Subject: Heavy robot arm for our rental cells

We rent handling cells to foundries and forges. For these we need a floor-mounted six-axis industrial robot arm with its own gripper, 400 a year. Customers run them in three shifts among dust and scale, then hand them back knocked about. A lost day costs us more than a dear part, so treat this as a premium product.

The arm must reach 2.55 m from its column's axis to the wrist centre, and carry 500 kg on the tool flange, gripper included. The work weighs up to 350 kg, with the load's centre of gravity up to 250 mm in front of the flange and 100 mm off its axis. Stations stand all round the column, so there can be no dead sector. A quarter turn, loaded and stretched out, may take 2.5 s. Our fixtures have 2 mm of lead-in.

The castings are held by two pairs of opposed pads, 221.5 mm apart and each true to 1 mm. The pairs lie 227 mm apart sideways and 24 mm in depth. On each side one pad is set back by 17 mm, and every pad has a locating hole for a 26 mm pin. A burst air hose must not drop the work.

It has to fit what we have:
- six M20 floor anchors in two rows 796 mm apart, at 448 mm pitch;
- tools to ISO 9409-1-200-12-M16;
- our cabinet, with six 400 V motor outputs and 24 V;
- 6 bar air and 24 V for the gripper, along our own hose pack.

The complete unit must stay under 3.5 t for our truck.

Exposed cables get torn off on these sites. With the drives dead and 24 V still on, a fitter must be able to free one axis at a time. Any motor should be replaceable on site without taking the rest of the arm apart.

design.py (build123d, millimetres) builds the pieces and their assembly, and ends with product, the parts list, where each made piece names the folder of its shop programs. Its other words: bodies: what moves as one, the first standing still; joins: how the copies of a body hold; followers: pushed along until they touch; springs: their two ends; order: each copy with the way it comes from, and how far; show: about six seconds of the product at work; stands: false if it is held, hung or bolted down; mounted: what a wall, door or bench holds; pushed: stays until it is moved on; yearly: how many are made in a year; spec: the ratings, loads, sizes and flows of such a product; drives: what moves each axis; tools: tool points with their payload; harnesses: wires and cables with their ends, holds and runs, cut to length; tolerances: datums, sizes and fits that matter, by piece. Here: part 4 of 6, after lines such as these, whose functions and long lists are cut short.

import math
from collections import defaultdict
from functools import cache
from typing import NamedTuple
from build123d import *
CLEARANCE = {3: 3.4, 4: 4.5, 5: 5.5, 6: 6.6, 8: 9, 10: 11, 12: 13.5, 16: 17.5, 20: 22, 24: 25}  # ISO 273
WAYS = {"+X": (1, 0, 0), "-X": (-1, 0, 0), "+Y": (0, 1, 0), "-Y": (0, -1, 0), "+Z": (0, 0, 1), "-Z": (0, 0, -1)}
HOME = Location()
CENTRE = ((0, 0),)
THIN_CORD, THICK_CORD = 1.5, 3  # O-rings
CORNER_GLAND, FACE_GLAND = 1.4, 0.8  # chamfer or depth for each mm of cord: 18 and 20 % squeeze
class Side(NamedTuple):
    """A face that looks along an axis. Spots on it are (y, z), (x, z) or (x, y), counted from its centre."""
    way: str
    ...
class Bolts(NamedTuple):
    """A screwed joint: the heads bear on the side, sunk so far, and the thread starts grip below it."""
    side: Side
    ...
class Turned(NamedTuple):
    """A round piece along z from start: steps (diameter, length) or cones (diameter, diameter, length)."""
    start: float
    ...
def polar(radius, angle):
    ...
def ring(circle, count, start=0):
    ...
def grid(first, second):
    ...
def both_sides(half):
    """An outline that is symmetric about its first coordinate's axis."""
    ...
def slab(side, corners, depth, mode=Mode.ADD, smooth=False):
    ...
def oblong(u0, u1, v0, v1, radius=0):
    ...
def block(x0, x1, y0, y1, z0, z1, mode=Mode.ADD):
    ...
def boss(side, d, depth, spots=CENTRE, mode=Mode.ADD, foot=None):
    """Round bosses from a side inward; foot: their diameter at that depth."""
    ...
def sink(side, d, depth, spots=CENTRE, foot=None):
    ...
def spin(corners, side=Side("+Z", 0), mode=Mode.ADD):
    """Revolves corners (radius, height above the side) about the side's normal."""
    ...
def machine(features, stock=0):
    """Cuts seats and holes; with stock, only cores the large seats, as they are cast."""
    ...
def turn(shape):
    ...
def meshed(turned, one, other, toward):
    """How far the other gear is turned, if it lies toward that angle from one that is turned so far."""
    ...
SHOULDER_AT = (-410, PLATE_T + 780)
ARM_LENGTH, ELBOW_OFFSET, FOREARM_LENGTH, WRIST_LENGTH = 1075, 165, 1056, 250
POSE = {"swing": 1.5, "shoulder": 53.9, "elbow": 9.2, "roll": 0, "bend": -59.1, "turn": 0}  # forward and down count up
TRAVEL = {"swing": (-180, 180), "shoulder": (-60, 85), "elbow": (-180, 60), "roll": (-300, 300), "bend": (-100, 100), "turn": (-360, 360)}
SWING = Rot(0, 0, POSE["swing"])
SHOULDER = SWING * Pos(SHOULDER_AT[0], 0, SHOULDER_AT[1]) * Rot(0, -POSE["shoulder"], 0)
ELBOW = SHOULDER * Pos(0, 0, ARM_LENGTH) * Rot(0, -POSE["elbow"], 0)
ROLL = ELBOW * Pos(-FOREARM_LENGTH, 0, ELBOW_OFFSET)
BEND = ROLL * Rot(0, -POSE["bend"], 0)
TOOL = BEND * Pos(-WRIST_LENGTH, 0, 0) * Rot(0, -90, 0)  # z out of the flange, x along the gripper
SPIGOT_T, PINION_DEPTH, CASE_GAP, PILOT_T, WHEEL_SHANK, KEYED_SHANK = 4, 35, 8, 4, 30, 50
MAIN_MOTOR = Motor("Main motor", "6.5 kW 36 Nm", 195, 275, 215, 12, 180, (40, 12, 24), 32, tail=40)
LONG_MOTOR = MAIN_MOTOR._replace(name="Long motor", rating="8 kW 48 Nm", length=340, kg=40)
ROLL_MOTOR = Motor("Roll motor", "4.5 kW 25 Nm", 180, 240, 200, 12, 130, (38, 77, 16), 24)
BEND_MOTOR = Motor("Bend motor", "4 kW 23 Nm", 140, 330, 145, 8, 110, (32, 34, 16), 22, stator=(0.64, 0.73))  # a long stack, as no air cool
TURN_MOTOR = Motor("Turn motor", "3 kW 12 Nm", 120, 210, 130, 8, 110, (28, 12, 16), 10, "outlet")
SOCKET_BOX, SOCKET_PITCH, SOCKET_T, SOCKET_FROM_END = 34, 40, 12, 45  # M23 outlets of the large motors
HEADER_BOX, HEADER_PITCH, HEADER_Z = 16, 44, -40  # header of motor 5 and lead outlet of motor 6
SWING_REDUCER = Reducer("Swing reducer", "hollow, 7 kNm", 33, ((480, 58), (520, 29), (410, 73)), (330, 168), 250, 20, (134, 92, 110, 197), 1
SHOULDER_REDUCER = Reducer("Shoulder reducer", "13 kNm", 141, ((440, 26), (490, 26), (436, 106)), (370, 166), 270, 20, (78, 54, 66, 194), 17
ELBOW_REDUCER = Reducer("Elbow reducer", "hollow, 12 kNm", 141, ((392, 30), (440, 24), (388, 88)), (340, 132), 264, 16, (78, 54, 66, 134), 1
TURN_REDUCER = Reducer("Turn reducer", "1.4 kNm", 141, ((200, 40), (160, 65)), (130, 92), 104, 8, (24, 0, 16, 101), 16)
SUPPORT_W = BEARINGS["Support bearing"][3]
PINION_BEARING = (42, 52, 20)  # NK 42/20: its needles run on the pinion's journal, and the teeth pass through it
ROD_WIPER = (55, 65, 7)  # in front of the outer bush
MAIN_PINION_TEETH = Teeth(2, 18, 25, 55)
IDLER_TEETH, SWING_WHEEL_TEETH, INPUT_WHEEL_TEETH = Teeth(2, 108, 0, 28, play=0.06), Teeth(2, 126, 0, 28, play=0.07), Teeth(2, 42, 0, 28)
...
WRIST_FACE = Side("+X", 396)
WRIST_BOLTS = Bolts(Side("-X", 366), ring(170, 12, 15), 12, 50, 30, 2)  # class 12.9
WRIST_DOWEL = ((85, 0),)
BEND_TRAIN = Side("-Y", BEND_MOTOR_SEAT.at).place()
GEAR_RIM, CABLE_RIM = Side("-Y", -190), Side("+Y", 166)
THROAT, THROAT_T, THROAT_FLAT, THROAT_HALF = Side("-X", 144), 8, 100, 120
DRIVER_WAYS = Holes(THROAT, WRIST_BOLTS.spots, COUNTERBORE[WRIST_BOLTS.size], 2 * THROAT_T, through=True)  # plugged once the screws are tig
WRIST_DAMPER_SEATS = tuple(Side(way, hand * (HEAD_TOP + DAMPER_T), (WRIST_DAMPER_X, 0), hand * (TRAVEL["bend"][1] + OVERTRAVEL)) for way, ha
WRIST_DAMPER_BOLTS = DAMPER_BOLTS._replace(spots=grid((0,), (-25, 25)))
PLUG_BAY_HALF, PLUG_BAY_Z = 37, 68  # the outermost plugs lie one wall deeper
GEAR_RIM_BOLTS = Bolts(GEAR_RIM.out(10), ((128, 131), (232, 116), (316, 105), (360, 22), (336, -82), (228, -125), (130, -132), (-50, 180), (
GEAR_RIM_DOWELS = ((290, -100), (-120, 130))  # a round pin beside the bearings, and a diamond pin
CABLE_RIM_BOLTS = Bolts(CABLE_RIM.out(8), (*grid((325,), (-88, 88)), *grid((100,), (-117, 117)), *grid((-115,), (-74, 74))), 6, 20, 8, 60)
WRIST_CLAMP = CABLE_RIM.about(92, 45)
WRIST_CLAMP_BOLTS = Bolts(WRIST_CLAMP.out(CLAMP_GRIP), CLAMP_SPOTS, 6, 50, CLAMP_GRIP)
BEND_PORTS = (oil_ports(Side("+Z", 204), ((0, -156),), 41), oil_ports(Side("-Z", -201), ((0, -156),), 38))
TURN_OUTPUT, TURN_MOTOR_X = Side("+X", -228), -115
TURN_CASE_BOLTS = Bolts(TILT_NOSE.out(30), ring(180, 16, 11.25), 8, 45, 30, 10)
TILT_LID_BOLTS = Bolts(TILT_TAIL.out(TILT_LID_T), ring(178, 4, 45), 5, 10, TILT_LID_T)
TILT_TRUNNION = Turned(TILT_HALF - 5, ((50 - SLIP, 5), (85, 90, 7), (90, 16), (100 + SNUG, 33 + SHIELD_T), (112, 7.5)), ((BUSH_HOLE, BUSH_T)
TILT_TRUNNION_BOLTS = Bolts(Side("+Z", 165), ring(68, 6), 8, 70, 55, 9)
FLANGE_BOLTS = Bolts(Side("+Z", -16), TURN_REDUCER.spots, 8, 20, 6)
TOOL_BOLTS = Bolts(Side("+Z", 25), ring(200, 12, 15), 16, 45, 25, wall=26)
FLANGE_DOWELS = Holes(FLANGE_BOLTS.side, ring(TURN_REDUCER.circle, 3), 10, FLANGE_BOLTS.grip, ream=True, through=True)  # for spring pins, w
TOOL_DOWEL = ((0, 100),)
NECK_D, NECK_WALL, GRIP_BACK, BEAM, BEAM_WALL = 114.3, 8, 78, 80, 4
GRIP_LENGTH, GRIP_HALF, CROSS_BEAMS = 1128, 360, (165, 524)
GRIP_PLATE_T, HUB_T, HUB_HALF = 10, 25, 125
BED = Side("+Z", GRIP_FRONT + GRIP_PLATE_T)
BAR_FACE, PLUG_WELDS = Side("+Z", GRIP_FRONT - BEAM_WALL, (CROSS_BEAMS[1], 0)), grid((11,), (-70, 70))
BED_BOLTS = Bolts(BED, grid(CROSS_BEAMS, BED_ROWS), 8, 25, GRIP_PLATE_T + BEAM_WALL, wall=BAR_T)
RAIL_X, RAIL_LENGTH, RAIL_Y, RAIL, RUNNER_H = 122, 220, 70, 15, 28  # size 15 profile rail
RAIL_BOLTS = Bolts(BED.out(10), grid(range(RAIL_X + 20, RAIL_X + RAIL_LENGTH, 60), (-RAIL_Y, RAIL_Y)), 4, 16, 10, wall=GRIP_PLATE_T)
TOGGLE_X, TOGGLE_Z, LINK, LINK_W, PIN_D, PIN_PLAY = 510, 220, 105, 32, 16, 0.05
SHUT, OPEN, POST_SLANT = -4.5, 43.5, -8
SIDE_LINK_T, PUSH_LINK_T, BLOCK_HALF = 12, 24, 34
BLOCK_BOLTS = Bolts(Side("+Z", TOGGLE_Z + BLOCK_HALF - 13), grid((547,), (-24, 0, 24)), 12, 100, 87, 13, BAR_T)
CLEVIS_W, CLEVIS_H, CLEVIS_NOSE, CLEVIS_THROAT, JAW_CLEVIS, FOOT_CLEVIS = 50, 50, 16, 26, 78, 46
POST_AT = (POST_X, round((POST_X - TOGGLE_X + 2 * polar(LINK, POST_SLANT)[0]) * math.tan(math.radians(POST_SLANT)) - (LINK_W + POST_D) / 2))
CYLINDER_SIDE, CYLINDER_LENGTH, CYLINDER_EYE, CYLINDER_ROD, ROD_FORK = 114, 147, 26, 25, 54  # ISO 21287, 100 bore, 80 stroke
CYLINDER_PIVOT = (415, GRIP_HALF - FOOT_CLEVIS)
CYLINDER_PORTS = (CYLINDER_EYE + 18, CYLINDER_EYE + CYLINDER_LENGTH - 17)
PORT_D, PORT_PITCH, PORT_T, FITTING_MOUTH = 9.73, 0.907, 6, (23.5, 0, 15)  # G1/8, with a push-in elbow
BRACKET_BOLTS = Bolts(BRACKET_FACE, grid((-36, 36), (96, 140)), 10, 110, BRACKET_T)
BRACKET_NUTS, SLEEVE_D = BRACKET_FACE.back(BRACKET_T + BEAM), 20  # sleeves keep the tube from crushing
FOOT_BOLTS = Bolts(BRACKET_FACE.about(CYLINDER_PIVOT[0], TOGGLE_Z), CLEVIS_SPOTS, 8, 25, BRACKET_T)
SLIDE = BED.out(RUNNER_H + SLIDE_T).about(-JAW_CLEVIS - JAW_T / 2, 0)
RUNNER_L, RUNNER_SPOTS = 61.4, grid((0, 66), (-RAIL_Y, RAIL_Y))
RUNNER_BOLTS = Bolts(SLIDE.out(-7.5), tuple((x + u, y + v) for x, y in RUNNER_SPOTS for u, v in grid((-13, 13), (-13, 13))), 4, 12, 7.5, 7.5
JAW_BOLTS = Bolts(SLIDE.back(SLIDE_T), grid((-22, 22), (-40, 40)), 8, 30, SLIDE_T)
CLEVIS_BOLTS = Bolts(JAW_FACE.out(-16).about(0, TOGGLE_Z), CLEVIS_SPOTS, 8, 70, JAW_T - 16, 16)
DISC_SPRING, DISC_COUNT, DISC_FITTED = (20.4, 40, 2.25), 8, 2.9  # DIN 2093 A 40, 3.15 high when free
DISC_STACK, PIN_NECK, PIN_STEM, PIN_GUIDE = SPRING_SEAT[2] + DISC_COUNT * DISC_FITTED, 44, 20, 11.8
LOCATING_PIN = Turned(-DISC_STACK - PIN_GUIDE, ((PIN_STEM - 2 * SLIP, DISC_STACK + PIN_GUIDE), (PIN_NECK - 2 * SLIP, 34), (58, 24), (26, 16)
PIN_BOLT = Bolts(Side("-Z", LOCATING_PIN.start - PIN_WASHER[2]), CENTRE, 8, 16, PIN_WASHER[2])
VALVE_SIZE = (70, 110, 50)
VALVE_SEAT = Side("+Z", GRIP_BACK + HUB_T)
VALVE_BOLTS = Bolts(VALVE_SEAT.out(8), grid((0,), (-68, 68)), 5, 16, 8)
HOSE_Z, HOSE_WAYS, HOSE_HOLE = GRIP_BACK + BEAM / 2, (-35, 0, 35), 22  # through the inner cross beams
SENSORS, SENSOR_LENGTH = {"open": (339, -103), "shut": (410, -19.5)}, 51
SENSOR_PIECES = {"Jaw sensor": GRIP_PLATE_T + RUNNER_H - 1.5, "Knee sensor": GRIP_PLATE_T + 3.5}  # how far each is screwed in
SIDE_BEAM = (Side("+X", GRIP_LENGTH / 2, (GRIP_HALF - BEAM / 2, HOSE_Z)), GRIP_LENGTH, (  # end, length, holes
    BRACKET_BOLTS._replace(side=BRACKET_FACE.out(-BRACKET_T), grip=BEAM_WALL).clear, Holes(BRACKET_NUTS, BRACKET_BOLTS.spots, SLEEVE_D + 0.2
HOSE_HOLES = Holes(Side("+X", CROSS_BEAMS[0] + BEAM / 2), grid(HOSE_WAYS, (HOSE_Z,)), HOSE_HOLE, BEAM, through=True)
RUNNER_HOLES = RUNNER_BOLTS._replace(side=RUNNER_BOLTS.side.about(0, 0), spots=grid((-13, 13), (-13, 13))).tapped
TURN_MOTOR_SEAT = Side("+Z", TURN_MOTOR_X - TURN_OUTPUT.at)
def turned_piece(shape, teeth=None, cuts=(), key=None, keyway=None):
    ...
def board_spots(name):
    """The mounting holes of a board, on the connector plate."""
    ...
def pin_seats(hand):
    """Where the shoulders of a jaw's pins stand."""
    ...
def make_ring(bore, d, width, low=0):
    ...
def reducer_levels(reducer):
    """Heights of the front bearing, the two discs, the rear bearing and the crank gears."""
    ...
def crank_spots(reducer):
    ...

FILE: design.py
def make_panel_seal():
    """As thick as it is sold; the connector plate presses it flush with its rebate."""
    top = PANEL_REBATE.out(SEAL_STRIP_T)
    with BuildPart() as seal:
        slab(top, [(u, v, r + SEAL_STRIP_W) for u, v, r in REBATE_PLAN], SEAL_STRIP_T)
        slab(top, BOX_MOUTH, SEAL_STRIP_T, Mode.SUBTRACT)
    return seal.part


def make_power_socket():
    with BuildPart() as socket:
        slab(Side("+Z", 4), oblong(-57, 57, -23, 23, 4), 4)
        slab(Side("+Z", 28), oblong(-41, 41, -17, 17, 3), 40)
        slab(Side("+Z", 28), oblong(-37, 37, -14, 14, 2), 16, Mode.SUBTRACT)
        sink(Side("+Z", 4), CLEARANCE[4], 4, POWER_BOLTS.spots)
    return socket.part


def make_signal_socket():
    with BuildPart() as socket:
        slab(Side("+Z", 3), oblong(-16, 16, -16, 16, 3), 3)
        turn(Turned(-12, ((SIGNAL_HOLE - 0.4, 14), (23, 20))))
        sink(Side("+Z", 22), 19, 14)
        sink(Side("+Z", 3), CLEARANCE[3], 3, ring(34, 4, 45))
    return socket.part


def make_friction_washer():
    return make_ring(STOP_PIVOT_D + 0.2, 50, STOP_WASHER_T)


def make_button_cap():
    """A collar in the plate, a thin skirt, and a key whose stem ends 0.2 over the switch."""
    rim, foot, tip = BUTTON_HOLE / 2, 0.3 - PANEL_T, SWITCH_H + 0.2 - STANDOFF_T
    with BuildPart() as cap:
        spin(((0, tip), (1.5, tip), (2, 2.2), (4, 2.2), (rim - 0.6, 0.8), (rim - 1, 0), (rim - 1, foot), (rim, foot), (rim, 0), (8, 0), (8, 1), (rim, 1), (4.2, 2.8), (4, 4), (0, 4)))
    return cap.part


def make_rail():
    with BuildPart() as rail:
        block(RAIL_X, RAIL_X + RAIL_LENGTH, -RAIL / 2, RAIL / 2, BED.at, BED.at + RAIL)
        for hand in (1, -1):
            block(RAIL_X, RAIL_X + RAIL_LENGTH, hand * 6, hand * 8, BED.at + 7, BED.at + 11, Mode.SUBTRACT)
        machine((RAIL_BOLTS._replace(spots=[(x, 0) for x, y in RAIL_BOLTS.spots if y > 0], sunk=5).clear,))
    return rail.part


def make_runner():
    with BuildPart() as runner:
        block(-RUNNER_L / 2, RUNNER_L / 2, -17, 17, BED.at + 4, BED.at + RUNNER_H)
        track = ((BED.at, 7.55), (BED.at + 7.05, 7.55), (BED.at + 7.05, 6.05), (BED.at + 10.95, 6.05), (BED.at + 10.95, 7.55), (BED.at + 15.05, 7.55))
        slab(Side("+X", RUNNER_L / 2), [(y, z) for z, y in both_sides(track)], RUNNER_L, Mode.SUBTRACT)
        machine((RUNNER_HOLES,))
    return runner.part

def make_air_cylinder():
    """Along x from the pin of its rear eye."""
    half, front = CYLINDER_SIDE / 2, Side("+X", CYLINDER_EYE + CYLINDER_LENGTH)
    with BuildPart() as body:
        boss(front, CYLINDER_SIDE - 4, CYLINDER_LENGTH)
        boss(front, 24, CYLINDER_LENGTH, ring(126, 4, 45))
        for cap in (front, front.out(24 - CYLINDER_LENGTH)):
            slab(cap, oblong(-half, half, -half, half, 13), 24)
        sink(front, 10, CYLINDER_LENGTH, ring(126, 4, 45))
        slab(Side("+Z", PUSH_LINK_T / 2), ((-15, -15, 14), (CYLINDER_EYE, -26), (CYLINDER_EYE, 26), (-15, 15, 14)), PUSH_LINK_T)
        sink(Side("+Z", PUSH_LINK_T / 2), PIN_D + PIN_PLAY, PUSH_LINK_T)
        sink(front.out(-20), 100, CYLINDER_LENGTH - 36)
        sink(front, CYLINDER_ROD + 0.1, 20)
        sink(front.out(-14), 60, CYLINDER_LENGTH - 26)
        for d, depth in ((PORT_D, PORT_T + 0.5), (5, 30)):
            sink(Side("-Z", -half), d, depth, grid(CYLINDER_PORTS, (0,)))
    return body.part


def make_hose_elbow():
    reach, _, height = FITTING_MOUTH
    with BuildPart() as elbow:
        turn(Turned(-PORT_T, ((PORT_D, PORT_T), (13, 5), (14, height + 2))))
        boss(Side("+X", reach, (0, height)), 13, reach)
        sink(Side("+X", reach, (0, height)), 5, reach)
        sink(Side("-Z", -PORT_T), 5.6, PORT_T + height + 3)
    return elbow.part


def make_piston_rod():
    """Piston, rod and fork, along -x from the knee pin."""
    rod_end = Side("+X", -ROD_FORK)
    with BuildPart() as rod:
        slab(Side("+Z", 30), ((16, -16, 15), (16, 16, 15), (-ROD_FORK, 16), (-ROD_FORK, -16)), 60)
        block(-34, 20, -20, 20, -PUSH_LINK_T / 2 - 0.5, PUSH_LINK_T / 2 + 0.5, Mode.SUBTRACT)
        sink(Side("+Z", 30), PIN_D + PIN_PLAY, 60)
        reach = toggle(OPEN)[1] - ROD_FORK - CYLINDER_EYE - 16.05
        piston = CYLINDER_LENGTH - 36.1 - (toggle(SHUT)[1] - toggle(OPEN)[1])  # it meets a cap at each end of the stroke
        boss(rod_end, CYLINDER_ROD, reach)
        boss(rod_end.out(piston - reach), 99.9, piston)
    return rod.part


def make_nut(size, flats, height, collar):
    with BuildPart() as nut:
        slab(Side("+Z", height), ring(flats / math.cos(math.pi / 6), 6), height)
        boss(Side("+Z", height + collar), 0.94 * flats, height + collar)
        sink(Side("-Z", 0), size, height + collar)
    return nut.part


def make_earth_lock_washer():
    return make_ring(6.4, 11, LOCK_WASHER_T)


def make_beam_sleeve():
    return make_ring(CLEARANCE[BRACKET_BOLTS.size], SLEEVE_D, BEAM - BEAM_WALL, BEAM_WALL - BEAM)


def make_hose_grommet():
    return turned_piece(Turned(-BEAM_WALL, ((HOSE_HOLE, BEAM_WALL), (HOSE_HOLE + 6, 2)), ((HOSE_HOLE - 4, BEAM_WALL + 2),)))


def make_valve_block():
    length, width, height = VALVE_SIZE
    with BuildPart() as valves:
        block(-length / 2, length / 2, -width / 2, width / 2, 0, height)
        block(-12, 12, -76, 76, 0, 8)
        sink(Side("+Z", 8), CLEARANCE[5], 8, VALVE_BOLTS.spots)
        sink(Side("+Y", width / 2, (0, 30)), 11.8, 14)  # G1/4 inlet and M12 socket, for the cell's own dress pack
        boss(Side("+Y", width / 2 + 12, (24, 30)), 12, 12)
        for way, hand in (("+X", 1), ("-X", -1)):
            sink(Side(way, hand * length / 2), 5, 10, [(hand * y, HOSE_Z - VALVE_SEAT.at) for y in HOSE_WAYS[1:]])  # push-in ports
    return valves.part


def make_tube_plug():
    bore = BEAM / 2 - BEAM_WALL
    with BuildPart() as plug:
        slab(Side("+Z", 0), oblong(-bore, bore, -bore, bore, BEAM_WALL), 16)
        slab(Side("+Z", -3), oblong(3 - bore, bore - 3, 3 - bore, bore - 3, 2), 13, Mode.SUBTRACT)
    return plug.part


def make_sensor(screwed_in):
    return turned_piece(Turned(-screwed_in, ((12, screwed_in), (18, 4), (12, SENSOR_LENGTH - screwed_in - 4))))


def make_disc_spring():
    """As it is fitted, with its outer edge on z = 0."""
    bore, d, thickness = DISC_SPRING
    cone, land = DISC_FITTED - thickness, 0.5
    with BuildPart() as disc:
        spin(((d / 2 - land, 0), (d / 2, 0), (d / 2, thickness), (bore / 2 + land, DISC_FITTED), (bore / 2, DISC_FITTED), (bore / 2, cone)))
    return disc.part


def toggle(slant):
    """Where the knee lies, and the length and direction of the cylinder to it."""
    along, across = polar(LINK, slant)
    run, rise = TOGGLE_X - along - CYLINDER_PIVOT[0], across - CYLINDER_PIVOT[1]
    return (TOGGLE_X - along, across), math.hypot(run, rise), math.degrees(math.atan2(rise, run))


# ---------------------------------------------------------------- where each copy stands, in the order of assembly

PLACES, BODIES, JOINS = defaultdict(list), defaultdict(list, base=[]), []
SCREWS, DOWELS, DIAMOND_PINS, SPRING_PINS, O_RINGS = {}, {}, {}, {}, {}
FLIP = Rot(180, 0, 0)
ALONG_X = Rot(0, 90, 0)
PANEL_FRAME = BOX_FACE.place()
JOINT_BRACKET = ELBOW * JOINT_SEAT.place() * Rot(0, 0, JOINT_HEADING)
BUNDLES = {"base": 31, "arm": 25, "wrist": 17, "large motor": 14, "small motor": 12}  # diameters of the harness
CLAMPS = {"Base clamp": "base", "Mast clamp": "base", "Guide clamp": "arm", "Wrist clamp": "small motor"}
BUSHES = {"Main": (44, SWING_SLEEVE.inside[0][0]), "Roll": (BUNDLES["wrist"], ROLL_SLEEVE.inside[0][0]),  # bore, hole; the main one only guides
          **{name.capitalize(): (d, BUSH_HOLE) for name, d in BUNDLES.items()}}
BOARD_PLACES = {name: PANEL_FRAME * Pos(*BOARDS[name][0], PANEL_T - STANDOFF_T) * FLIP for name in BOARDS}
SOCKETS = {}  # axis: the copy that carries its motor's plugs, and its place


def at(frame, *point):
    return [round(c, 3) for c in (frame * Pos(*point)).position]


def toward(frame, *way):
    return [round(c, 6) for c in (frame * Pos(*(WAYS[way[0]] if len(way) == 1 else way))).position - frame.position]


def fit(body, piece, *places, **joins):
    """Places copies of a piece on a body, with their joins, and gives their names."""
    names = []
    for place in places:
        PLACES[piece].append(place)
        names.append(last(piece))
    BODIES[body] += names
    for how, others in joins.items():
        JOINS.extend([name, other, how] for name in names for other in ([others] if isinstance(others, str) else others))
    return names


def last(piece):
    return f"{piece}-{len(PLACES[piece])}"


def put(copies, frame, way, travel):
    return {"put": copies, "from": toward(frame, way), "travel": travel}


def mount(body, piece, frame, way, travel, **joins):
    return put(fit(body, piece, frame, **joins), frame, way, travel)


def group(name, steps, frame, way, travel):
    return [{"group": name, "steps": steps}, put(["@" + name], frame, way, travel)]


def by_way_of(step, frame, *moves):
    """The same step along several straight moves, from its place outward."""
    return {"put": step["put"], "path": [toward(frame, *move) for move in moves]}


def screws(body, frame, bolts):
    name = f"Screw M{bolts.size}x{bolts.length}"
    SCREWS[name] = bolts.size, bolts.length
    return put(fit(body, name, *[frame * bolts.side.place(spot) for spot in bolts.spots]), frame * bolts.side.place(), "+Z", bolts.length + bolts.sunk + 2)


def dowels(body, frame, side, spots, d, length, into, proud=None):
    name = f"Dowel {d}x{length}"
    DOWELS[name] = d, length
    places = [frame * side.out((length / 2 if proud is None else proud) - length).place(spot) for spot in spots]
    return put(fit(body, name, *places, press=into), frame * side.place(), "+Z", length + 5)


def diamond_pin(body, frame, side, spots, d, length, into, proud):
    """A pin on the second spot, whose lands stand square to the line from the round fit on the first."""
    name, foot = f"Diamond pin {d}x{length}", side.out(proud - length)
    DIAMOND_PINS[name] = d, length
    place = Plane(foot.point(spots[1]), foot.point(spots[0]) - foot.point(spots[1]), side.normal).location
    return mount(body, name, frame * place, "+Z", length + 5, press=into)


def pin_pair(body, frame, side, spots, d, length, into):
    return dowels(body, frame, side, spots[:1], d, length, into), diamond_pin(body, frame, side, spots, d, length, into, length / 2)


def spring_pins(body, frame, holes, length, *into):
    """Pins that share a hub's torque, driven in across its joint once the screws are tight."""
    name, foot = f"Spring pin {holes.d}x{length}", holes.side.out(-holes.depth - max(length / 2, length - holes.depth))
    SPRING_PINS[name] = holes.d, length
    return put(fit(body, name, *[frame * foot.place(spot) for spot in holes.spots], press=into), frame * foot.place(), "+Z", holes.depth + length)


def o_ring(body, place, bore, cord, travel):
    name = f"O-ring {bore}x{cord}"
    O_RINGS[name] = bore, cord
    return mount(body, name, place * Pos(0, 0, FACE_GLAND * cord / 2), "+Z", travel)


def oil_plugs(body, frame, ports, piece="Socket plug", sunk=0.5):
    side = ports.side.out(-sunk)
    return put(fit(body, piece, *[frame * side.place(spot) for spot in ports.spots]), frame * side.place(), "+Z", 20)


def sleeve_seals(body, frame, name, seats, housing):
    """The lip seal of a cable sleeve, and the O-ring that keeps the oil from the carrier's screws."""
    gland, seat = seats
    return [mount(body, name, frame * seat.side.out(-seat.depth).place(), "+Z", 30, press=housing),
            o_ring(body, frame * seat.side.place(), gland.d - 2 * THICK_CORD, THICK_CORD, 20)]


def case_ring(reducer, body, case):
    d, length = reducer.case[2]
    return o_ring(body, case * Pos(0, 0, CASE_GAP + reducer.case[0][1] + reducer.case[1][1]), d, THICK_CORD, length + 40)


def bearing(name, place, outer_body, inner_body, seat=(), shaft=(), way="+Z", travel=120):
    rings = fit(outer_body, f"{name} outer ring", place, press=seat) + fit(inner_body, f"{name} inner ring", place, press=shaft)
    return put(rings, place, way, travel)


def cup_and_cone(name, place, outer_body, inner_body, seat, shaft, travel=120):
    """Two steps for a taper bearing: its cup goes into the housing, and its cone onto the shaft while that is still on the bench."""
    return mount(outer_body, f"{name} outer ring", place, "+Z", travel, press=seat), mount(inner_body, f"{name} inner ring", place, "-Z", travel, press=shaft)


def reducer_unit(reducer, case_body, case, carrier_body, carrier, shaft_body):
    land, low, middle, high, _ = reducer_levels(reducer)
    name = reducer.name
    return [*fit(case_body, f"{name} case", case), *fit(carrier_body, f"{name} carrier", carrier), *fit(shaft_body, f"{name} shaft", case),
            *fit(case_body, f"{name} seal", case), *fit(case_body, f"{name} bearing", case * Pos(0, 0, land + 0.1), case * Pos(0, 0, high)),
            *fit(carrier_body, f"{name} disc", *[carrier * Pos(0, 0, z + 0.2) for z in (low, middle)]),
            *fit(carrier_body, f"{name} crank", *[carrier * Pos(*spot) for spot in crank_spots(reducer)])]


def motor_steps(axis, motor, place, body, pinion=None, outlet=HOME, travel=120, aside=0):
    """A motor with its O-ring and pinion, and its four screws. pinion: its piece and its place."""
    name, label, rotor = motor.name, f"{axis.capitalize()} motor", f"{axis} rotor"
    if motor.screw > 8:
        socket = place * Pos((motor.side + SOCKET_BOX) / 2, 0, SOCKET_FROM_END - motor.length) * outlet
    elif motor.wiring == "sockets":
        socket = place * Pos(-30, 0, -motor.length - HEADER_BOX / 2) * ALONG_X
    else:
        socket = place * Pos((motor.side + HEADER_BOX) / 2, 0, HEADER_Z) * FLIP
    unit = [*fit(body, f"{label} case", place), *fit(body, f"{label} cap", place), *fit(rotor, f"{name} rotor", place),
            *(fit(body, f"{name} {part}", place)[0] for part in ("stator", "brake", "resolver")),
            *fit(body, f"{name} bearing", place * Pos(0, 0, -22), place * Pos(0, 0, -motor.shield - 16)),
            *fit(body, f"{name} {motor.wiring}", socket)]
    SOCKETS[axis] = unit[-1], socket
    steps = [{"put": unit}, o_ring(body, place, motor.spigot, THIN_CORD, 60)]
    if pinion:
        steps.append(mount(rotor, *pinion, "+Z", 60, press=last(f"{name} rotor")))  # shrunk in, with no force on the motor's bearings
    steps = group(f"{axis} motor", steps, place, "-Z", travel)
    if aside:
        steps[-1] = by_way_of(steps[-1], place, (0, 0, -travel), (-aside, 0, 0))
    return [*steps, screws(body, place, motor.bolts)]


def input_stage(reducer, case, direction, motor_z):
    """Places of the input wheel, the motor and its pinion on axes 2 and 3."""
    motor = case * Pos(*polar(MOTOR_OFFSET, direction), motor_z)
    phase = meshed(0, INPUT_WHEEL_TEETH, MAIN_PINION_TEETH, direction)
    return case * Pos(0, 0, reducer.shaft[3]), motor * Rot(0, 0, direction) * FLIP, motor * Rot(0, 0, phase) * FLIP


def input_wheel(axis, place, travel):
    """The wheel with its key, pressed into the reducer's shaft."""
    body = f"{axis} input"
    wheel = fit(body, "Input wheel", place, press=f"{axis.capitalize()} reducer shaft-1")
    return group(f"{axis} wheel", [{"put": wheel}, mount(body, "Input key", place, "+X", 20)], place, "+Z", travel)


def train_places(frame, turned):
    """The third, second and first pinion of a wrist train whose output wheel is turned so far."""
    third = meshed(turned, OUTPUT_TEETH, THIRD_PINION_TEETH, 0)
    second = meshed(third, SECOND_WHEEL_TEETH, SECOND_PINION_TEETH, 0)
    first = meshed(second, FIRST_WHEEL_TEETH, FIRST_PINION_TEETH, 180)
    return [frame * Pos(x, 0, 0) * Rot(0, 0, a) for x, a in ((THIRD_SHAFT_X, third), (SECOND_SHAFT_X, second), (TRAIN_MOTOR_X, first))]


def train_steps(axis, frame, body, output, driven, housing, cover, link):
    third, second, _ = train_places(frame, POSE[axis])
    hub = frame * Rot(0, 0, POSE[axis])
    cups, clusters, lid = [], [], [{"put": fit(body, cover, link)}]
    for shaft, wheel, place, way in (("Third", "Second", third, "+Z"), ("Second", "First", second, "-Z")):
        turning, seat = f"{axis} {shaft.lower()} shaft", place * Pos(0, 0, TRAIN_ROOF + 18) * FLIP
        pinion = fit(turning, f"{shaft} pinion", place)
        cup, cone = cup_and_cone("Shaft bearing", place * Pos(0, 0, TRAIN_FLOOR - 18), body, turning, housing, pinion)
        lid_cup, lid_cone = cup_and_cone("Shaft bearing", seat, body, turning, last(cover), pinion)
        cups.append(cup)
        clusters += group(turning, [{"put": pinion}, mount(turning, f"{shaft} key", place, "+X", 20),
                                    mount(turning, f"{wheel} wheel", place, way, 60, press=pinion), cone, lid_cone], frame, "+X", 100)
        lid += [mount(body, "Shaft shim", seat, "+Z", 90), lid_cup]
    wheel = fit(output, "Output wheel", hub)
    cup, cone = cup_and_cone("Wheel bearing", frame * Pos(0, 0, 2), body, output, housing, wheel, 150)
    gears = [{"put": wheel}, cone, *clusters]  # wheels and cones overlap, so the three shafts are meshed on the bench and lowered together
    return [*cups, cup, *group(f"{axis} gears", gears, frame, "+Z", 160), screws(output, hub, OUTPUT_BOLTS),
            spring_pins(output, hub, OUTPUT_DOWELS, 40, driven, *wheel), *group(cover.lower(), lid, frame, "+Z", 90)]


def column_steps():
    """Gearbox 1 under the frame, with the base bolted on from below."""
    gears = SWING * Pos(0, 0, SWING_OUTPUT.at + SWING_REDUCER.shaft[3])
    idler = gears * Pos(*IDLER_AT) * Rot(0, 0, IDLER_PHASE)
    return [
        {"put": reducer_unit(SWING_REDUCER, "frame", SWING * SWING_OUTPUT.place(), "base", SWING_OUTPUT.place(), "swing input")},
        case_ring(SWING_REDUCER, "frame", SWING * SWING_OUTPUT.place()), oil_plugs("frame", SWING * SWING_OUTPUT.place(), SWING_DRAIN),
        mount("frame", "Ribbed housing", SWING, "+Z", 120), screws("frame", SWING, SWING_CASE_BOLTS),
        *pin_pair("frame", SWING, HOUSING_TOP, FRAME_DOWELS, 16, 40, "Ribbed housing-1"),
        mount("swing input", "Swing wheel", gears, "+Z", 50, press="Swing reducer shaft-1"), screws("swing input", gears, SWING_WHEEL_BOLTS),
        mount("frame", "Idler pin", SWING * HOUSING_TOP.place(IDLER_AT), "+Z", 40, press="Ribbed housing-1"),
        *group("idler", [{"put": fit("swing idler", "Idler", idler)}, bearing("Idler bearing", idler, "swing idler", "frame", "Idler-1", "Idler pin-1", "-Z", 40)], SWING, "+Z", 60),
        mount("frame", "Frame", SWING, "+Z", 80), screws("frame", SWING, FRAME_BOLTS), screws("frame", SWING, LOBE_BOLTS),
        *group("foot", [{"put": fit("base", "Base", HOME)}, *sleeve_seals("base", HOME, "Swing sleeve seal", SWING_SEAL_SEAT, "Base-1"),
                        mount("stop pin", "Stop pin", HOME, "+Z", 130),
                        put(fit("base", "Friction washer", STOP_SIDE.place(), STOP_SIDE.back(STOP_T).place()), HOME, "-Z", 100),
                        dowels("base", HOME, STOP_PIVOT.side, CENTRE, STOP_PIVOT_D, 80, "Base-1", 0)], HOME, "-Z", 200),
        screws("base", HOME, SWING_CARRIER_BOLTS), mount("frame", "Swing sleeve", SWING, "+Z", 290, press="Frame-1"),
    ]


def panel_steps():
    outer = PANEL_FRAME * Pos(0, 0, PANEL_T)
    buttons = [outer * Pos(*BOARDS["Brake release board"][0]) * Pos(*spot) for spot in BUTTON_SPOTS]
    steps = [{"put": fit("base", "Connector plate", HOME)}, mount("base", "Power socket", outer * Pos(*POWER_AT), "+Z", 30), screws("base", HOME, POWER_BOLTS),
             put(fit("base", "Lock nut M4", *[BOX_FACE.back().place(spot) for spot in POWER_BOLTS.spots]), outer, "-Z", 20),
             mount("base", "Signal socket", outer * Pos(*SIGNAL_AT), "+Z", 30), screws("base", HOME, SIGNAL_BOLTS),
             screws("base", HOME, EARTH_BOLT),
             *(put(fit("base", piece, *map(side.out(by).place, EARTH_SPOTS)), outer, "-Z", 20)
               for side in (BOX_FACE.back(), EARTH_LUG.out(LUG_T)) for piece, by in (("Earth lock washer", 0), ("Earth nut", LOCK_WASHER_T))),
             put(fit("base", "Button cap", *buttons, press="Connector plate-1"), outer, "+Z", 15),
             put(fit("base", "Button guard", HOME), outer, "+Z", 15), screws("base", HOME, BUTTON_GUARD_BOLTS)]
    for name in BOARDS:
        steps += [put(fit("base", "Standoff", *[outer * Pos(*spot) * FLIP for spot in board_spots(name)], press="Connector plate-1"), outer, "+Z", 15),
                  mount("base", name, BOARD_PLACES[name], "+Z", 30),
                  screws("base", HOME, Bolts(BOX_FACE.back(STANDOFF_T - PANEL_T + BOARD_T), board_spots(name), 3, 6, BOARD_T))]
    return steps


def balancer_steps():
    eye = BALANCER * Pos(-EYE_REACH, 0, 0)
    rod, eye_ring = eye * Pos(EYE_NECK.at, 0, 0) * ALONG_X, eye * EYE_FACE.place()
    piston, guide = (BALANCER * Pos(x, 0, 0) * ALONG_X for x in (PISTON_X, CAN_NOSE.at))
    return [
        {"put": fit("balancer", "Balancer can", BALANCER)},
        *group("rod guide", [{"put": fit("balancer", "Rod guide", guide, press="Balancer can-1")},
                             *(mount("balancer", "Rod bush", end, "-Z", 40, press="Rod guide-1") for end in (guide * Pos(0, 0, ROD_WIPER[2]), guide * Pos(0, 0, ROD_GUIDE.end) * FLIP)),
                             mount("balancer", "Rod wiper", guide, "-Z", 20, press="Rod guide-1")], guide, "-Z", 180),
        *(bearing("Trunnion bearing", BALANCER * seat.side.out(-seat.depth).place(), "balancer", "frame", "Balancer can-1", travel=40) for seat in TRUNNION_SEATS),
        *(mount("balancer", "Grease nipple", BALANCER * CAN_GREASE_WAYS.side.place(spot), "+Z", 15) for spot in CAN_GREASE_WAYS.spots),
        # The springs go in at their free length and are shut in under a press
        *(mount("balancer", name, BALANCER * Pos(CAN_FLOOR + seat, 0, 0) * ALONG_X, "+Z", 660) for name, (*_, seat) in SPRINGS.items()),
        *group("piston and rod", [{"put": fit("balancer rod", "Balancer rod", rod)}, mount("balancer rod", "Balancer piston", piston, "+Z", 40),
                                  screws("balancer rod", piston, Bolts(Side("+Z", PISTON.end), CENTRE, 24, 90, PISTON.end - PISTON.start))], BALANCER, "+X", 1120),
        put(fit("balancer rod", "Eye stud", rod * Pos(0, 0, STUD_LENGTH / 2)), rod, "-Z", 50),
        *group("eye", [{"put": fit("balancer rod", "Balancer eye", eye)},
                       bearing("Support bearing", EYE_AXIS * Pos(0, 0, EYE_PIN.start), "balancer rod", "lower arm", "Balancer eye-1", "Eye pin-1", "-Z"),
                       mount("balancer rod", "Eye ring", eye_ring, "+Z", 20), screws("balancer rod", eye_ring, EYE_RING_BOLTS),
                       mount("balancer rod", "Grease nipple", eye * GREASE_WAY.place(), "+Z", 15)], BALANCER, "-X", 50),
        mount("balancer", "Balancer lid", BALANCER, "+X", 30), screws("balancer", BALANCER, CAN_BOLTS),
    ]


def upper_arm_steps():
    body, housing = "upper arm", "Arm housing-1"
    case, train, along_y = ELBOW * ELBOW_OUTPUT.place(), ELBOW * ROLL_TRAIN, ELBOW * Side("+Y", 0).place()
    nose, guard = ELBOW * BARREL_NOSE.place(), ELBOW * ELBOW_MOTOR_SEAT.back().place()
    needles = guard * Pos(0, 0, PINION_BEARING_Y)
    cup, cone = cup_and_cone("Tube bearing", nose * Pos(0, 0, -56), body, "forearm", housing, "Forearm tube-1", 400)
    return [
        {"put": fit(body, "Arm housing", ELBOW)},
        *group("pinion guard", [{"put": fit(body, "Pinion guard", guard, press=housing)}, mount(body, "Pinion bearing outer ring", needles, "+Z", 40, press="Pinion guard-1"),
                                mount(body, "Pinion spacer", needles * Pos(0, 0, PINION_BEARING[2]), "+Z", 20)], guard, "-Z", 160),
        o_ring(body, guard * Pos(0, 0, PARTITION_BACK.at), GUARD_SEAT.d, THIN_CORD, 160),
        *group("partition", [{"put": fit(body, "Partition", ELBOW)}, mount(body, "Elbow sleeve", along_y, "-Z", 200, press="Partition-1")], ELBOW, "+Y", 200),
        screws(body, ELBOW, PARTITION_BOLTS),
        *group("reducer 3", [{"put": reducer_unit(ELBOW_REDUCER, body, case, "lower arm", SHOULDER * ELBOW_OUTPUT.place((0, ARM_LENGTH)), "elbow input")},
                             case_ring(ELBOW_REDUCER, body, case), *input_wheel("elbow", ELBOW_WHEEL, 90)], ELBOW, "+Y", 190),
        screws(body, ELBOW, ELBOW_CASE_BOLTS),
        *(oil_plugs(body, ELBOW, ports, "Collar plug", 0) for ports in (ELBOW_PORTS, ROLL_DRAIN)), mount(body, "Tube shim", nose * Pos(0, 0, -56), "+Z", 70),
        cup, mount(body, "Wheel seal", train * Pos(0, 0, -12), "+Z", 150, press=housing),
        *group("tube", [{"put": fit("forearm", "Forearm tube", ROLL * ALONG_X)}, mount(body, "Tube seal", nose * FLIP, "+Z", 400, press=housing), cone,
                        mount("forearm", "Roll sleeve seal", ROLL * ALONG_X * TUBE_END.out(-15).place(), "+Z", 30, press="Forearm tube-1"),
                        dowels("forearm", ROLL, WRIST_FACE.back(), WRIST_DOWEL, 8, 20, "Forearm tube-1")], ELBOW, "-X", 420),
        *pin_pair(body, ELBOW, CASE_RIM, GEAR_COVER_DOWELS, 8, 20, housing),
        *train_steps("roll", train, body, "forearm", "Forearm tube-1", housing, "Gear cover", ELBOW), screws(body, ELBOW, GEAR_COVER_BOLTS), oil_plugs(body, ELBOW, ROLL_FILL),
        mount(body, "Joint bracket", JOINT_BRACKET, "+Z", 20), screws(body, JOINT_BRACKET, JOINT_BOLTS),
        mount(body, "Roll sleeve", ELBOW * Pos(0, 0, ELBOW_OFFSET) * ALONG_X, "+Z", 200, press="Gear cover-1"),
        *motor_steps("roll", ROLL_MOTOR, ELBOW * ROLL_MOTOR_SEAT.back().place() * Rot(0, 0, -90), body,
                     ("First pinion", train_places(train, POSE["roll"])[2]), Rot(-90, 0, 0)),
    ]


def wrist_steps():
    body, housing, train = "forearm", "Wrist housing-1", ROLL * BEND_TRAIN
    case, trunnion = BEND * Pos(TURN_OUTPUT.at, 0, 0) * Rot(0, 90, 0), BEND * Side("+Y", 0).place()
    plugs = [ROLL * THROAT.out(-THROAT_T * (abs(z) > PLUG_BAY_Z)).place((y, z)) for y, z in DRIVER_WAYS.spots]
    cup, cone = cup_and_cone("Tilt bearing", ROLL * CABLE_RIM.out(-32).place(), body, "wrist", housing, "Tilt trunnion-1")
    return [
        *group("wrist housing", [
            {"put": fit(body, "Wrist housing", ROLL)}, mount(body, "Wheel seal", train * Pos(0, 0, -12), "+Z", 90, press=housing),
            mount(body, "Tilt seal", ROLL * CABLE_RIM.out(-46).place(), "+Z", 60, press=housing),
            *(oil_plugs(body, ROLL, ports, sunk=6) for ports in BEND_PORTS), *pin_pair(body, ROLL, GEAR_RIM, GEAR_RIM_DOWELS, 8, 20, housing),
            mount(body, "Tilt shim", ROLL * CABLE_RIM.out(-32).place(), "+Z", 50), cup,
            mount(body, "Wrist cable bush", ROLL * WRIST_FACE.out(5).place(), "+Z", 30, press=housing)], ROLL, "-X", 40),
        screws(body, ROLL, WRIST_BOLTS), put(fit(body, "Blanking plug", *plugs, press=housing), ROLL, "-X", 25),
        *damper_steps(body, ROLL, "Wrist damper", WRIST_DAMPER_SEATS, WRIST_DAMPER_BOLTS),
        *group("tilt housing", [{"put": fit("wrist", "Tilt housing", BEND)}, mount("wrist", "Tilt lid", BEND, "+X", 20), screws("wrist", BEND, TILT_LID_BOLTS)], ROLL, "-X", 360),
        *group("tilt trunnion", [{"put": fit("wrist", "Tilt trunnion", trunnion)},
                                 mount("wrist", "Tilt shield", trunnion * Pos(0, 0, CABLE_RIM.at), "-Z", 70), cone], trunnion, "+Z", 80),
        screws("wrist", trunnion, TILT_TRUNNION_BOLTS),
        *train_steps("bend", train, body, "wrist", "Tilt housing-1", housing, "Wrist gear cover", ROLL), screws(body, ROLL, GEAR_RIM_BOLTS),
        *motor_steps("bend", BEND_MOTOR, train * Pos(TRAIN_MOTOR_X, 0, 0), body, ("First pinion", train_places(train, POSE["bend"])[2]), travel=380),
        *group("drive 6", [{"put": reducer_unit(TURN_REDUCER, "wrist", case, "tool", case * Rot(0, 0, 180), "turn rotor") + fit("turn rotor", "Turn reducer key", case)},
                           *motor_steps("turn", TURN_MOTOR, case * TURN_MOTOR_SEAT.place() * Rot(0, 0, 90) * FLIP, "wrist")], BEND, "-X", 340),
        screws("wrist", BEND, TURN_CASE_BOLTS), mount("tool", "Tool flange", TOOL, "+Z", 30), screws("tool", TOOL, FLANGE_BOLTS),
        spring_pins("tool", TOOL, FLANGE_DOWELS, 20, "Turn reducer carrier-1", "Tool flange-1"),
    ]


def pin_steps(body, pin):
    """A locating pin with its springs, held in its jaw by a screw from behind."""
    steps = [{"put": fit(body, "Locating pin", pin)}]
    for k in range(DISC_COUNT):
        disc = pin * Pos(0, 0, -(k + 1) * DISC_FITTED) if k % 2 else pin * Pos(0, 0, -k * DISC_FITTED) * FLIP
        steps.append(put(fit(body, "Disc spring", disc), pin, "-Z", 45))
    steps.append(mount(body, "Spring seat", pin * Pos(0, 0, -DISC_STACK), "-Z", 45))
    return [*group(last("Locating pin").lower(), steps, pin, "+Z", 70),
            mount(body, "Pin washer", pin * Side("-Z", LOCATING_PIN.start).place(), "+Z", 35), screws(body, pin, PIN_BOLT) | {"travel": 45}]

def jaw_steps(name, unit, slant, hand):
    """One toggle clamp of the gripper."""
    knee, _, heading = toggle(slant)
    jaw = unit * Pos(2 * knee[0] - TOGGLE_X, 0, 0)
    level, links = Pos(0, 0, TOGGLE_Z), BLOCK_HALF + 0.5 + SIDE_LINK_T / 2
    pin_side, fork_side = Side("+Z", TOGGLE_Z + 47.5), Side("+Z", TOGGLE_Z + CLEVIS_H / 2)
    inner_link, outer_link = (unit * Pos(TOGGLE_X, 0, TOGGLE_Z + z) * Rot(0, 0, 180 - slant) for z in (-links, links))
    cylinder = unit * Pos(*CYLINDER_PIVOT) * level * Rot(0, 0, heading)
    elbows = [cylinder * Pos(port, 0, -CYLINDER_SIDE / 2) * Rot(0, 0, -60) * FLIP for port in CYLINDER_PORTS]
    tail = round(2 * knee[0] - TOGGLE_X + SLIDE.centre[0] + RUNNER_SPOTS[-1][0] + RUNNER_L / 2)
    carriage, slid_on = group(f"{name} jaw", [
        {"put": fit(f"{name} jaw", "Slide", jaw)},
        put(fit(f"{name} jaw", "Runner", *[jaw * Pos(SLIDE.centre[0] + x, y) for x, y in RUNNER_SPOTS]), unit, "-Z", 20), screws(f"{name} jaw", jaw, RUNNER_BOLTS),
        mount(f"{name} jaw", f"{name.capitalize()} jaw", jaw, "+Z", 20), screws(f"{name} jaw", jaw, JAW_BOLTS),
        *(step for seat in pin_seats(hand) for step in pin_steps(f"{name} jaw", jaw * seat.place())),
        mount(f"{name} jaw", "Jaw clevis", jaw * level, "+X", 20), screws(f"{name} jaw", jaw, CLEVIS_BOLTS)], unit, "-X", 0)
    return [
        *group(f"{name} bed", [
            {"put": fit("tool", "Bed plate", unit)}, put(fit("tool", "Rail", unit * Pos(0, -RAIL_Y), unit * Pos(0, RAIL_Y)), unit, "+Z", 20),
            screws("tool", unit, RAIL_BOLTS), mount("tool", "Stop post", unit * BED.place(POST_AT), "+Z", 20, press=last("Bed plate")),
            *(mount("tool", piece, unit * BED.back(GRIP_PLATE_T).place(spot), "+Z", 40) for piece, spot in zip(SENSOR_PIECES, SENSORS.values()))], unit, "+Z", 60),
        screws("tool", unit, BED_BOLTS), carriage, by_way_of(slid_on, unit, (RAIL_X - 2 - tail, 0, 0), (0, 0, 150)),
        mount(f"{name} links", "Side link", inner_link, "+Z", 100),
        mount("tool", "Toggle block", unit, "+Z", 40), screws("tool", unit, BLOCK_BOLTS),
        mount(f"{name} push link", "Push link", jaw * level * Rot(0, 0, slant), "+X", 50),
        dowels(f"{name} jaw", jaw, fork_side, CENTRE, PIN_D, CLEVIS_H, last("Jaw clevis"), 0),
        *group(f"{name} cylinder", [
            {"put": fit("tool", "Cylinder bracket", unit)}, mount("tool", "Bracket ledge", unit, "+Y", 20, weld=last("Cylinder bracket")),
            mount("tool", "Bracket rib", unit, "+Y", 20, weld=[last("Cylinder bracket"), last("Bracket ledge")]),
            mount("tool", "Foot clevis", unit * Pos(*CYLINDER_PIVOT) * level * Rot(0, 0, -90), "+X", 20),
            screws("tool", unit, FOOT_BOLTS),
            put(fit(f"{name} cylinder", "Air cylinder", cylinder) + fit(f"{name} rod", "Piston rod", unit * Pos(*knee) * level * Rot(0, 0, heading)), unit, "-Y", 50),
            dowels("tool", unit, fork_side, (CYLINDER_PIVOT,), PIN_D, CLEVIS_H, last("Foot clevis"), 0)], unit, "+Y", 80),
        screws("tool", unit, BRACKET_BOLTS), put(fit("tool", "Lock nut M10", *[unit * BRACKET_NUTS.place(spot) for spot in BRACKET_BOLTS.spots]), unit, "-Y", 20),
        put(fit(f"{name} cylinder", "Hose elbow", *elbows), unit, "-Z", 100),
        mount(f"{name} links", "Side link", outer_link, "+Z", 30),
        dowels(f"{name} links", unit, pin_side, ((TOGGLE_X, 0), knee), PIN_D, 95, BODIES[f"{name} links"][:2], 0),
    ]


def gripper_steps():
    halves = [unit for unit, _, _ in JAWS.values()]
    sides, ways = ["Side beam-1", "Side beam-2"], HOSE_HOLES

    def with_bar(piece, half, x, travel, onto):
        beam = fit("tool", piece, half, weld=onto)
        return group(beam[0].lower(), [{"put": beam}, mount("tool", "Tapping bar", half * Pos(x - BAR_FACE.centre[0], 0), "+Y", 385, weld=beam)], half, "+X", travel)

    return [
        {"put": fit("tool", "Adapter disc", TOOL)}, mount("tool", "Adapter neck", TOOL, "+Z", 20, weld="Adapter disc-1"),  # MAG fillet welds
        mount("tool", "Hub plate", TOOL, "+Z", 20, weld="Adapter neck-1"),
        *(mount("tool", "Gusset", half, "+X", 90, weld=["Adapter neck-1", "Adapter disc-1", "Hub plate-1"]) for half in halves),
        *(step for half in halves for step in with_bar("Inner beam", half, CROSS_BEAMS[0], 30, "Hub plate-1")),
        *(mount("tool", "Side beam", half, "+Y", 30, weld=["Inner beam-1", "Inner beam-2"]) for half in halves),
        *(put(fit("tool", "Beam sleeve", *[half * BRACKET_NUTS.place(spot) for spot in BRACKET_BOLTS.spots], weld=side), half, "-Y", BEAM) for half, side in zip(halves, sides)),
        *(step for half in halves for step in with_bar("End beam", half, CROSS_BEAMS[1], 100, sides)),
        *(mount("tool", "Tube plug", half * end.place(), "+Z", 25, press=side) for half, side in zip(halves, sides) for end in (SIDE_BEAM[0], SIDE_BEAM[0].back(GRIP_LENGTH))),
        *(put(fit("tool", "Hose grommet", *[half * wall.place(spot) for spot in ways.spots], press=f"Inner beam-{n}"), half, wall.way, 10)
          for n, half in enumerate(halves, 1) for wall in (ways.side, ways.side.back(BEAM))),
        diamond_pin("tool", TOOL, Side("-Z", 0), CENTRE + TOOL_DOWEL, 16, 40, "Adapter disc-1", 18),
        mount("tool", "Valve block", TOOL * VALVE_SEAT.place(), "+Z", 80), screws("tool", TOOL, VALVE_BOLTS),
        *(step for name, jaw in JAWS.items() for step in jaw_steps(name, *jaw)),
    ]


def damper_steps(body, frame, name, seats, bolts):
    places = [frame * seat.place() for seat in seats]
    return [step for place in places for step in (mount(body, name, place, "+Z", 20), screws(body, place, bolts))]


def grip_steps():
    """The clamps and split bushes, which go round the harness once it is laid, and the screws of its earth lugs."""
    def bush(body, name, place, seat, travel=30):
        return mount(body, f"{name} cable bush", place, "+Z", travel, press=seat)

    def earth_screw(body, frame, bolt):
        return mount(body, "Earth lock washer", frame * bolt.side.out(-LOCK_WASHER_T).place(), "+Z", 15), screws(body, frame, bolt)

    through_hatch = (0, -30, 0), (-58, 0, 0), (0, 0, -105), (35, 0, -20), (0, 0, -150)
    under_arm = (0, 0, -180), (-700, 0, 0)
    return [
        bush("base", "Base", BULKHEAD.place(), "Base-1", 450),  # sealing compound fills the gaps between the wires in it
        by_way_of({"put": fit("base", "Base clamp", BASE_CLAMP.place())}, HOME, (0, 0, -1), (420, 0, 0)),
        put(fit("base", "Bonded seal", *map(BASE_CLAMP_BOLTS.side.place, CLAMP_SPOTS)), HOME, "+Z", 15),
        screws("base", HOME, BASE_CLAMP_BOLTS._replace(side=BASE_CLAMP_BOLTS.side.out(BONDED_SEAL[2]))), *earth_screw("base", HOME, BASE_EARTH_BOLT),
        *(by_way_of(step, SHOULDER, (0, 0, -20), (-300, 0, 0)) for step in earth_screw("lower arm", SHOULDER, ARM_EARTH_BOLT)),
        bush("frame", "Main", SWING * Pos(0, 0, SWING_SLEEVE.end), "Swing sleeve-1"), bush("frame", "Large motor", SWING * SHOULDER_BUSH.place(), "Frame-1"),
        mount("frame", "Mast clamp", SWING * MAST_CLAMP.place() * Rot(0, 0, -90), "+Z", 20), screws("frame", SWING, MAST_CLAMP_BOLTS),
        by_way_of({"put": fit("frame", "Guide clamp", GUIDE_CLAMP_PLACE)}, SWING, (0, 5, 0), *under_arm),
        by_way_of(screws("frame", SWING, GUIDE_CLAMP_BOLTS), SWING, (0, 55, 0), *under_arm),
        by_way_of(bush("upper arm", "Arm", ELBOW * Side("-Y", ELBOW_SLEEVE.start).place(), "Elbow sleeve-1"), ELBOW, *through_hatch),
        bush("upper arm", "Large motor", ELBOW * ELBOW_BUSH.place(), "Arm housing-1"), bush("upper arm", "Small motor", ELBOW * ROLL_BUSH.place(), "Arm housing-1"),
        bush("upper arm", "Roll", ELBOW * GEAR_COVER_BACK._replace(at=ROLL_SLEEVE.end).place(), "Roll sleeve-1"),
        mount("upper arm", "Hatch cover", ELBOW, "-Z", 20), screws("upper arm", ELBOW, HATCH_BOLTS),
        mount("forearm", "Wrist clamp", ROLL * WRIST_CLAMP.place(), "+Z", 20), screws("forearm", ROLL, WRIST_CLAMP_BOLTS),
        bush("wrist", "Small motor", BEND * Side("+Y", TILT_TRUNNION.start + BUSH_T).place(), "Tilt trunnion-1", 80),
    ]


JAWS = {"lower": (TOOL * Rot(0, 0, 180), OPEN, -1), "upper": (TOOL, SHUT, 1)}
IDLER_PHASE = meshed(0, SWING_WHEEL_TEETH, IDLER_TEETH, -90)
SWING_MOTOR = SWING * SWING_MOTOR_SEAT.place()
SHOULDER_CASE = SWING * SHOULDER_OUTPUT.place()
SHOULDER_WHEEL, SHOULDER_MOTOR, SHOULDER_PINION = input_stage(SHOULDER_REDUCER, SHOULDER_CASE, 0, SHOULDER_OUTPUT.at - MOTOR_PLATE_FACE.at)
ELBOW_WHEEL, ELBOW_MOTOR, ELBOW_PINION_PLACE = input_stage(ELBOW_REDUCER, ELBOW * ELBOW_OUTPUT.place(), -90, ELBOW_OUTPUT.at)
SUPPORT_AXIS, EYE_AXIS = SHOULDER * Side("+Y", 0).place(), SHOULDER * Side("+Y", 0).place(EYE_SIDE.centre)
CAP_AXIS = SWING * Side("+Y", 0).place(SHOULDER_AT)
GUIDE_CLAMP_PLACE = SWING * GUIDE_CLAMP.place() * Rot(0, 0, -GUIDE_SLOPE)

# Cap screws are class 12.9 and hexagon bolts 10.9, on degreased faces; they have a locking compound that also seals their threads.
# Joint faces of oil rooms that have no O-ring, the hubs of the wrist wheels and reducer 2, and the pinion guard's collar get anaerobic sealant
# Cable cap, wrist cable cover, tilt lid, hatch cover and elbow cover go on with a sealant that stays soft
# The front tube bearing and the tilt bearing are greased for life.
ORDER = [
    {"put": fit("base", "Floor plate", HOME)}, *group("column", column_steps(), HOME, "+Z", 100),
    *(by_way_of(screws("base", HOME, BASE_BOLTS._replace(spots=BASE_BOLTS.spots[k::2])), HOME, (0, 0, 130), (0, hand * 400, 0)) for k, hand in enumerate((1, -1))),
    oil_plugs("frame", SWING, SWING_FILL),
    *motor_steps("swing", MAIN_MOTOR, SWING_MOTOR * Rot(0, 0, 90) * FLIP, "frame",
                 ("Main pinion", SWING_MOTOR * Rot(0, 0, meshed(IDLER_PHASE, IDLER_TEETH, MAIN_PINION_TEETH, -90)) * FLIP), Pos(0, 0, 25) * Rot(0, 90, 0), 60, 200),
    *group("reducer 2", [{"put": reducer_unit(SHOULDER_REDUCER, "frame", SHOULDER_CASE, "lower arm", SHOULDER * SHOULDER_OUTPUT.about(0, 0).place(), "shoulder input")},
                         case_ring(SHOULDER_REDUCER, "frame", SHOULDER_CASE), *input_wheel("shoulder", SHOULDER_WHEEL, 70)], SWING, "+Y", 200),
    screws("frame", SWING, SHOULDER_CASE_BOLTS),
    *group("lower arm", [{"put": fit("lower arm", "Lower arm", SHOULDER)}, mount("lower arm", "Support shaft", SUPPORT_AXIS, "+Z", 70, press="Lower arm-1"),
                         *sleeve_seals("lower arm", SHOULDER, "Elbow sleeve seal", ELBOW_SEAL_SEAT, "Lower arm-1"),
                         *damper_steps("lower arm", SHOULDER, "Damper", DAMPER_SEATS, DAMPER_BOLTS),
                         by_way_of({"put": fit("lower arm", "Cable guard", SHOULDER)}, SHOULDER, (0, 0, -100), (0, -14, -20), (0, 0, -620)),
                         screws("lower arm", SHOULDER, GUARD_BOLTS)], SWING, "+Y", 120),
    screws("lower arm", SHOULDER, SHOULDER_CARRIER_BOLTS),
    *group("motor plate", [{"put": fit("frame", "Motor plate", SWING)}, o_ring("frame", SWING * MOTOR_PLATE_SEAT.back().place(), MOTOR_PLATE_PILOT, THIN_CORD, 20)], SWING, "-Y", 30),
    screws("frame", SWING, MOTOR_PLATE_BOLTS), oil_plugs("frame", SWING, SHOULDER_PORTS),
    *motor_steps("shoulder", LONG_MOTOR, SHOULDER_MOTOR, "frame", ("Main pinion", SHOULDER_PINION)),
    mount("frame", "Cable guide", SWING, "+X", 200), screws("frame", SWING, GUIDE_BOLTS),
    mount("frame", "Cable mast", SWING, "+Z", 60), screws("frame", SWING, MAST_BOLTS),
    *group("balancer", balancer_steps(), BALANCER, "+X", 950),
    mount("lower arm", "Eye pin", EYE_AXIS, "+Z", 160, press="Lower arm-1"), screws("lower arm", EYE_AXIS, EYE_PIN_BOLTS),
    mount("lower arm", "Eye washer", EYE_AXIS * Side("-Z", EYE_PIN.start).place(), "+Z", 25),
    by_way_of(screws("lower arm", EYE_AXIS, EYE_BOLT), SHOULDER, (0, -56, 0), (400, 0, 0)),
    by_way_of({"put": fit("frame", "Support cheek", SWING)}, SWING, (0, 0, 1), (0, 150, 0)),
    bearing("Support bearing", SUPPORT_AXIS * Pos(0, 0, SUPPORT_SHAFT.end - SUPPORT_W), "frame", "lower arm", shaft="Support shaft-1"),
    screws("frame", SWING, SUPPORT_BOLTS), put(fit("frame", "Pull dowel", *[SWING * SUPPORT_BOLTS.side.place(spot) for spot in SUPPORT_DOWELS], press="Frame-1"), SWING, "+Z", 55),
    mount("lower arm", "Eye washer", SUPPORT_AXIS * Pos(0, 0, SUPPORT_SHAFT.end), "+Z", 40), screws("lower arm", SUPPORT_AXIS, SUPPORT_BOLT),
    mount("frame", "Bearing cap", CAP_AXIS, "+Z", 40), screws("frame", CAP_AXIS, BEARING_CAP_BOLTS),
    mount("frame", "Trunnion", SWING * NEAR_EAR.place(), "+Z", 110, press="Frame-1"), mount("frame", "Trunnion", SWING * FAR_EAR.place(), "+Z", 110, press="Support cheek-1"),
    *(mount("frame", "Lock screw", SWING * lock.side.out(-4).place(*lock.spots), "+Z", 50) for lock in EAR_LOCKS.values()),
    *group("upper arm", upper_arm_steps(), ELBOW, "-Y", 120), screws("lower arm", SHOULDER, ELBOW_CARRIER_BOLTS),
    *wrist_steps(), *grip_steps(), *motor_steps("elbow", LONG_MOTOR, ELBOW_MOTOR, "upper arm", ("Elbow pinion", ELBOW_PINION_PLACE), travel=400),
    put(fit("base", "Panel seal", HOME, glue="Base-1"), PANEL_FRAME, "+Z", 15), *group("connector plate", panel_steps(), PANEL_FRAME, "+Z", 60), screws("base", HOME, PANEL_BOLTS),
    mount("lower arm", "Elbow cover", SHOULDER, "+Y", 20), screws("lower arm", SHOULDER, ELBOW_COVER_BOLTS),
    mount("upper arm", "Cable cap", ELBOW, "+X", 110), screws("upper arm", ELBOW, CAP_BOLTS),
    mount("forearm", "Wrist cable cover", ROLL, "+Y", 80), screws("forearm", ROLL, CABLE_RIM_BOLTS),
    *group("gripper", gripper_steps(), TOOL, "+Z", 60), screws("tool", TOOL, TOOL_BOLTS),
]


# ---------------------------------------------------------------- wiring
# The controller stands in a cabinet of its own; its stop relays cut the six drives and leave the RELEASE line open, so that all brakes shut.
# It limits the current of each drive, and fuses the two 24 V rails at 6.3 and 1 A.
# Rails: 3 x 400 V from each drive, 10.5, 13, 13, 7.2, 6.4 and 4.8 A on axes 1 to 6, through the power socket;
#        24 V 5 A for the brakes, through the power socket to the brake release board (J1);
#        24 V 0.5 A and RS-485, through the signal socket to the measurement board (J1).
# Power socket: phases on poles 1 to 18, the brakes' supply on 30 to 32, and the earth contact, which mates first, to its stud.
# Each motor has three torsion wires from the power socket and an earth wire from the second stud, a brake cable from J2 of the
# brake release board, and a resolver cable from J2 (axes 1 to 3) or J3 (axes 4 to 6) of the measurement board.
# Base and lower arm carry no motor, so each has an earth wire of its own to a screw in the casting.
# A resolver cable has a twisted pair for each winding; its seventh wire is the screen's drain, which has a pin in every plug.
# Where the harness twists it has no braid, so that each wire turns by itself; it lies untwisted at the middle of each travel.
# In the lower arm a loose sleeve keeps it off the cast walls.
# The gripper's valves and sensors hang on the valve block, which takes 6 bar and 24 V from the cell's own dress pack.

MOTOR_AMPS, MOTOR_MM2, BRAKE_AMPS = (10.5, 13, 13, 7.2, 6.4, 4.8), (2.5, 4, 4, 1.5, 1.25, 1), (1, 1, 1, 0.7, 0.6, 0.5)
LINK_NETS = ("+24V", "GND", "LINK_A", "LINK_B")
CORE_COLOURS = ("white", "brown", "green", "yellow", "grey", "pink", "black")


def resolver_nets(axis):
    return f"EXC{1 + (axis > 3)}", "GND", f"SIN{axis}", f"SIN{axis}_RET", f"COS{axis}", f"COS{axis}_RET", "GND"


def motor_wires(axis, start, end):
    """The three phases and the earth of an axis; start and end give the connectors and pins of power, brake and resolver."""
    (a, pins_a), (b, pins_b) = start(axis)[0], end(axis)[0]
    cores = [*((f"{phase}{axis}", colour, MOTOR_AMPS[axis - 1]) for phase, colour in zip("UVW", ("brown", "black", "grey"))), ("PE", "green-yellow", 0)]
    sources = [*(f"{a}.{p}" for p in pins_a), "earths.1"]
    return [[net, source, f"{b}.{q}", f"{MOTOR_MM2[axis - 1]} mm2 {colour} robot wire 600 V", amps] for (net, colour, amps), source, q in zip(cores, sources, pins_b)]


def motor_cables(axis, start, end):
    kinds = {"2x0.5 robot cable": [(f"BRAKE{axis}", "red", BRAKE_AMPS[axis - 1]), ("GND", "blue", BRAKE_AMPS[axis - 1])],
             "7x0.14 screened robot cable": [(net, colour, 0.03) for net, colour in zip(resolver_nets(axis), CORE_COLOURS)]}
    return [{"kind": kind, "from": a, "to": b, "cores": [[net, str(p), str(q), colour, amps] for (net, colour, amps), p, q in zip(cores, pins_a, pins_b)]}
            for (kind, cores), (a, pins_a), (b, pins_b) in zip(kinds.items(), start(axis)[1:], end(axis)[1:])]


def base_pins(axis):
    first = 7 * ((axis - 1) % 3) + 1
    return ("power", range(3 * axis - 2, 3 * axis + 1)), ("brakes", (axis, axis + 6)), (f"resolvers{1 + (axis > 3)}", range(first, first + 7))


def motor_pins(axis):
    """The M23 power insert has U, V and W on 1, 2 and 6, the brake on 4 and 5, and its leading earth contact in place 3.
    Motor 6 comes with all its wires as one lead."""
    power, brake = ((1, 2, 6, 3), (4, 5)) if axis < 5 else (range(1, 5), (5, 6))
    return (f"motor{axis}", power), (f"motor{axis}", brake), (f"resolver{axis}", range(1, 8)) if axis < 6 else ("motor6", range(7, 14))


def joint_pins(axis):
    power, signal = 6 * (axis - 5) + 1, 7 * (axis - 5) + 1
    return ("joint", range(power, power + 4)), ("joint", (power + 4, power + 5)), ("joint_signals", range(signal, signal + 7))


def hold(frame, point, way, **more):
    return {"at": at(frame, *point), "along": toward(frame, *([way] if isinstance(way, str) else Vector(way).normalized())), **more}


def held_by(copy, height=-BUSH_T / 2, way="+Z", shut_later=True):
    piece, _, number = copy.rpartition("-")
    return hold(PLACES[piece][int(number) - 1], (0, 0, height), way, by=copy, **({"after": copy} if shut_later else {}))


def clamped_by(copy):
    return held_by(copy, CLAMP_H / 2, "+X")


def plug(on, by, frame, point, out, row="+Y", **more):
    return {"on": on, "by": by, "at": at(frame, *point), "out": toward(frame, out), "row": toward(frame, row), **more}


def motor_plugs(*axes):
    ends = {}
    for axis in axes:
        copy, place = SOCKETS[list(TRAVEL)[axis - 1]]
        kinds, pitch, mouth = (("M23 6", "M23 12"), SOCKET_PITCH, SOCKET_BOX / 2 + SOCKET_T) if axis < 5 else (("Mini-Fit 2x3", "Micro-Fit 2x4"), HEADER_PITCH, HEADER_BOX / 2)
        for name, kind, hand in zip(("motor", "resolver"), kinds, (-1, 1)):
            ends[f"{name}{axis}"] = plug(copy, kind, place, (0, hand * pitch / 2, mouth), "+Z", fitted_in_place=True)
    return ends
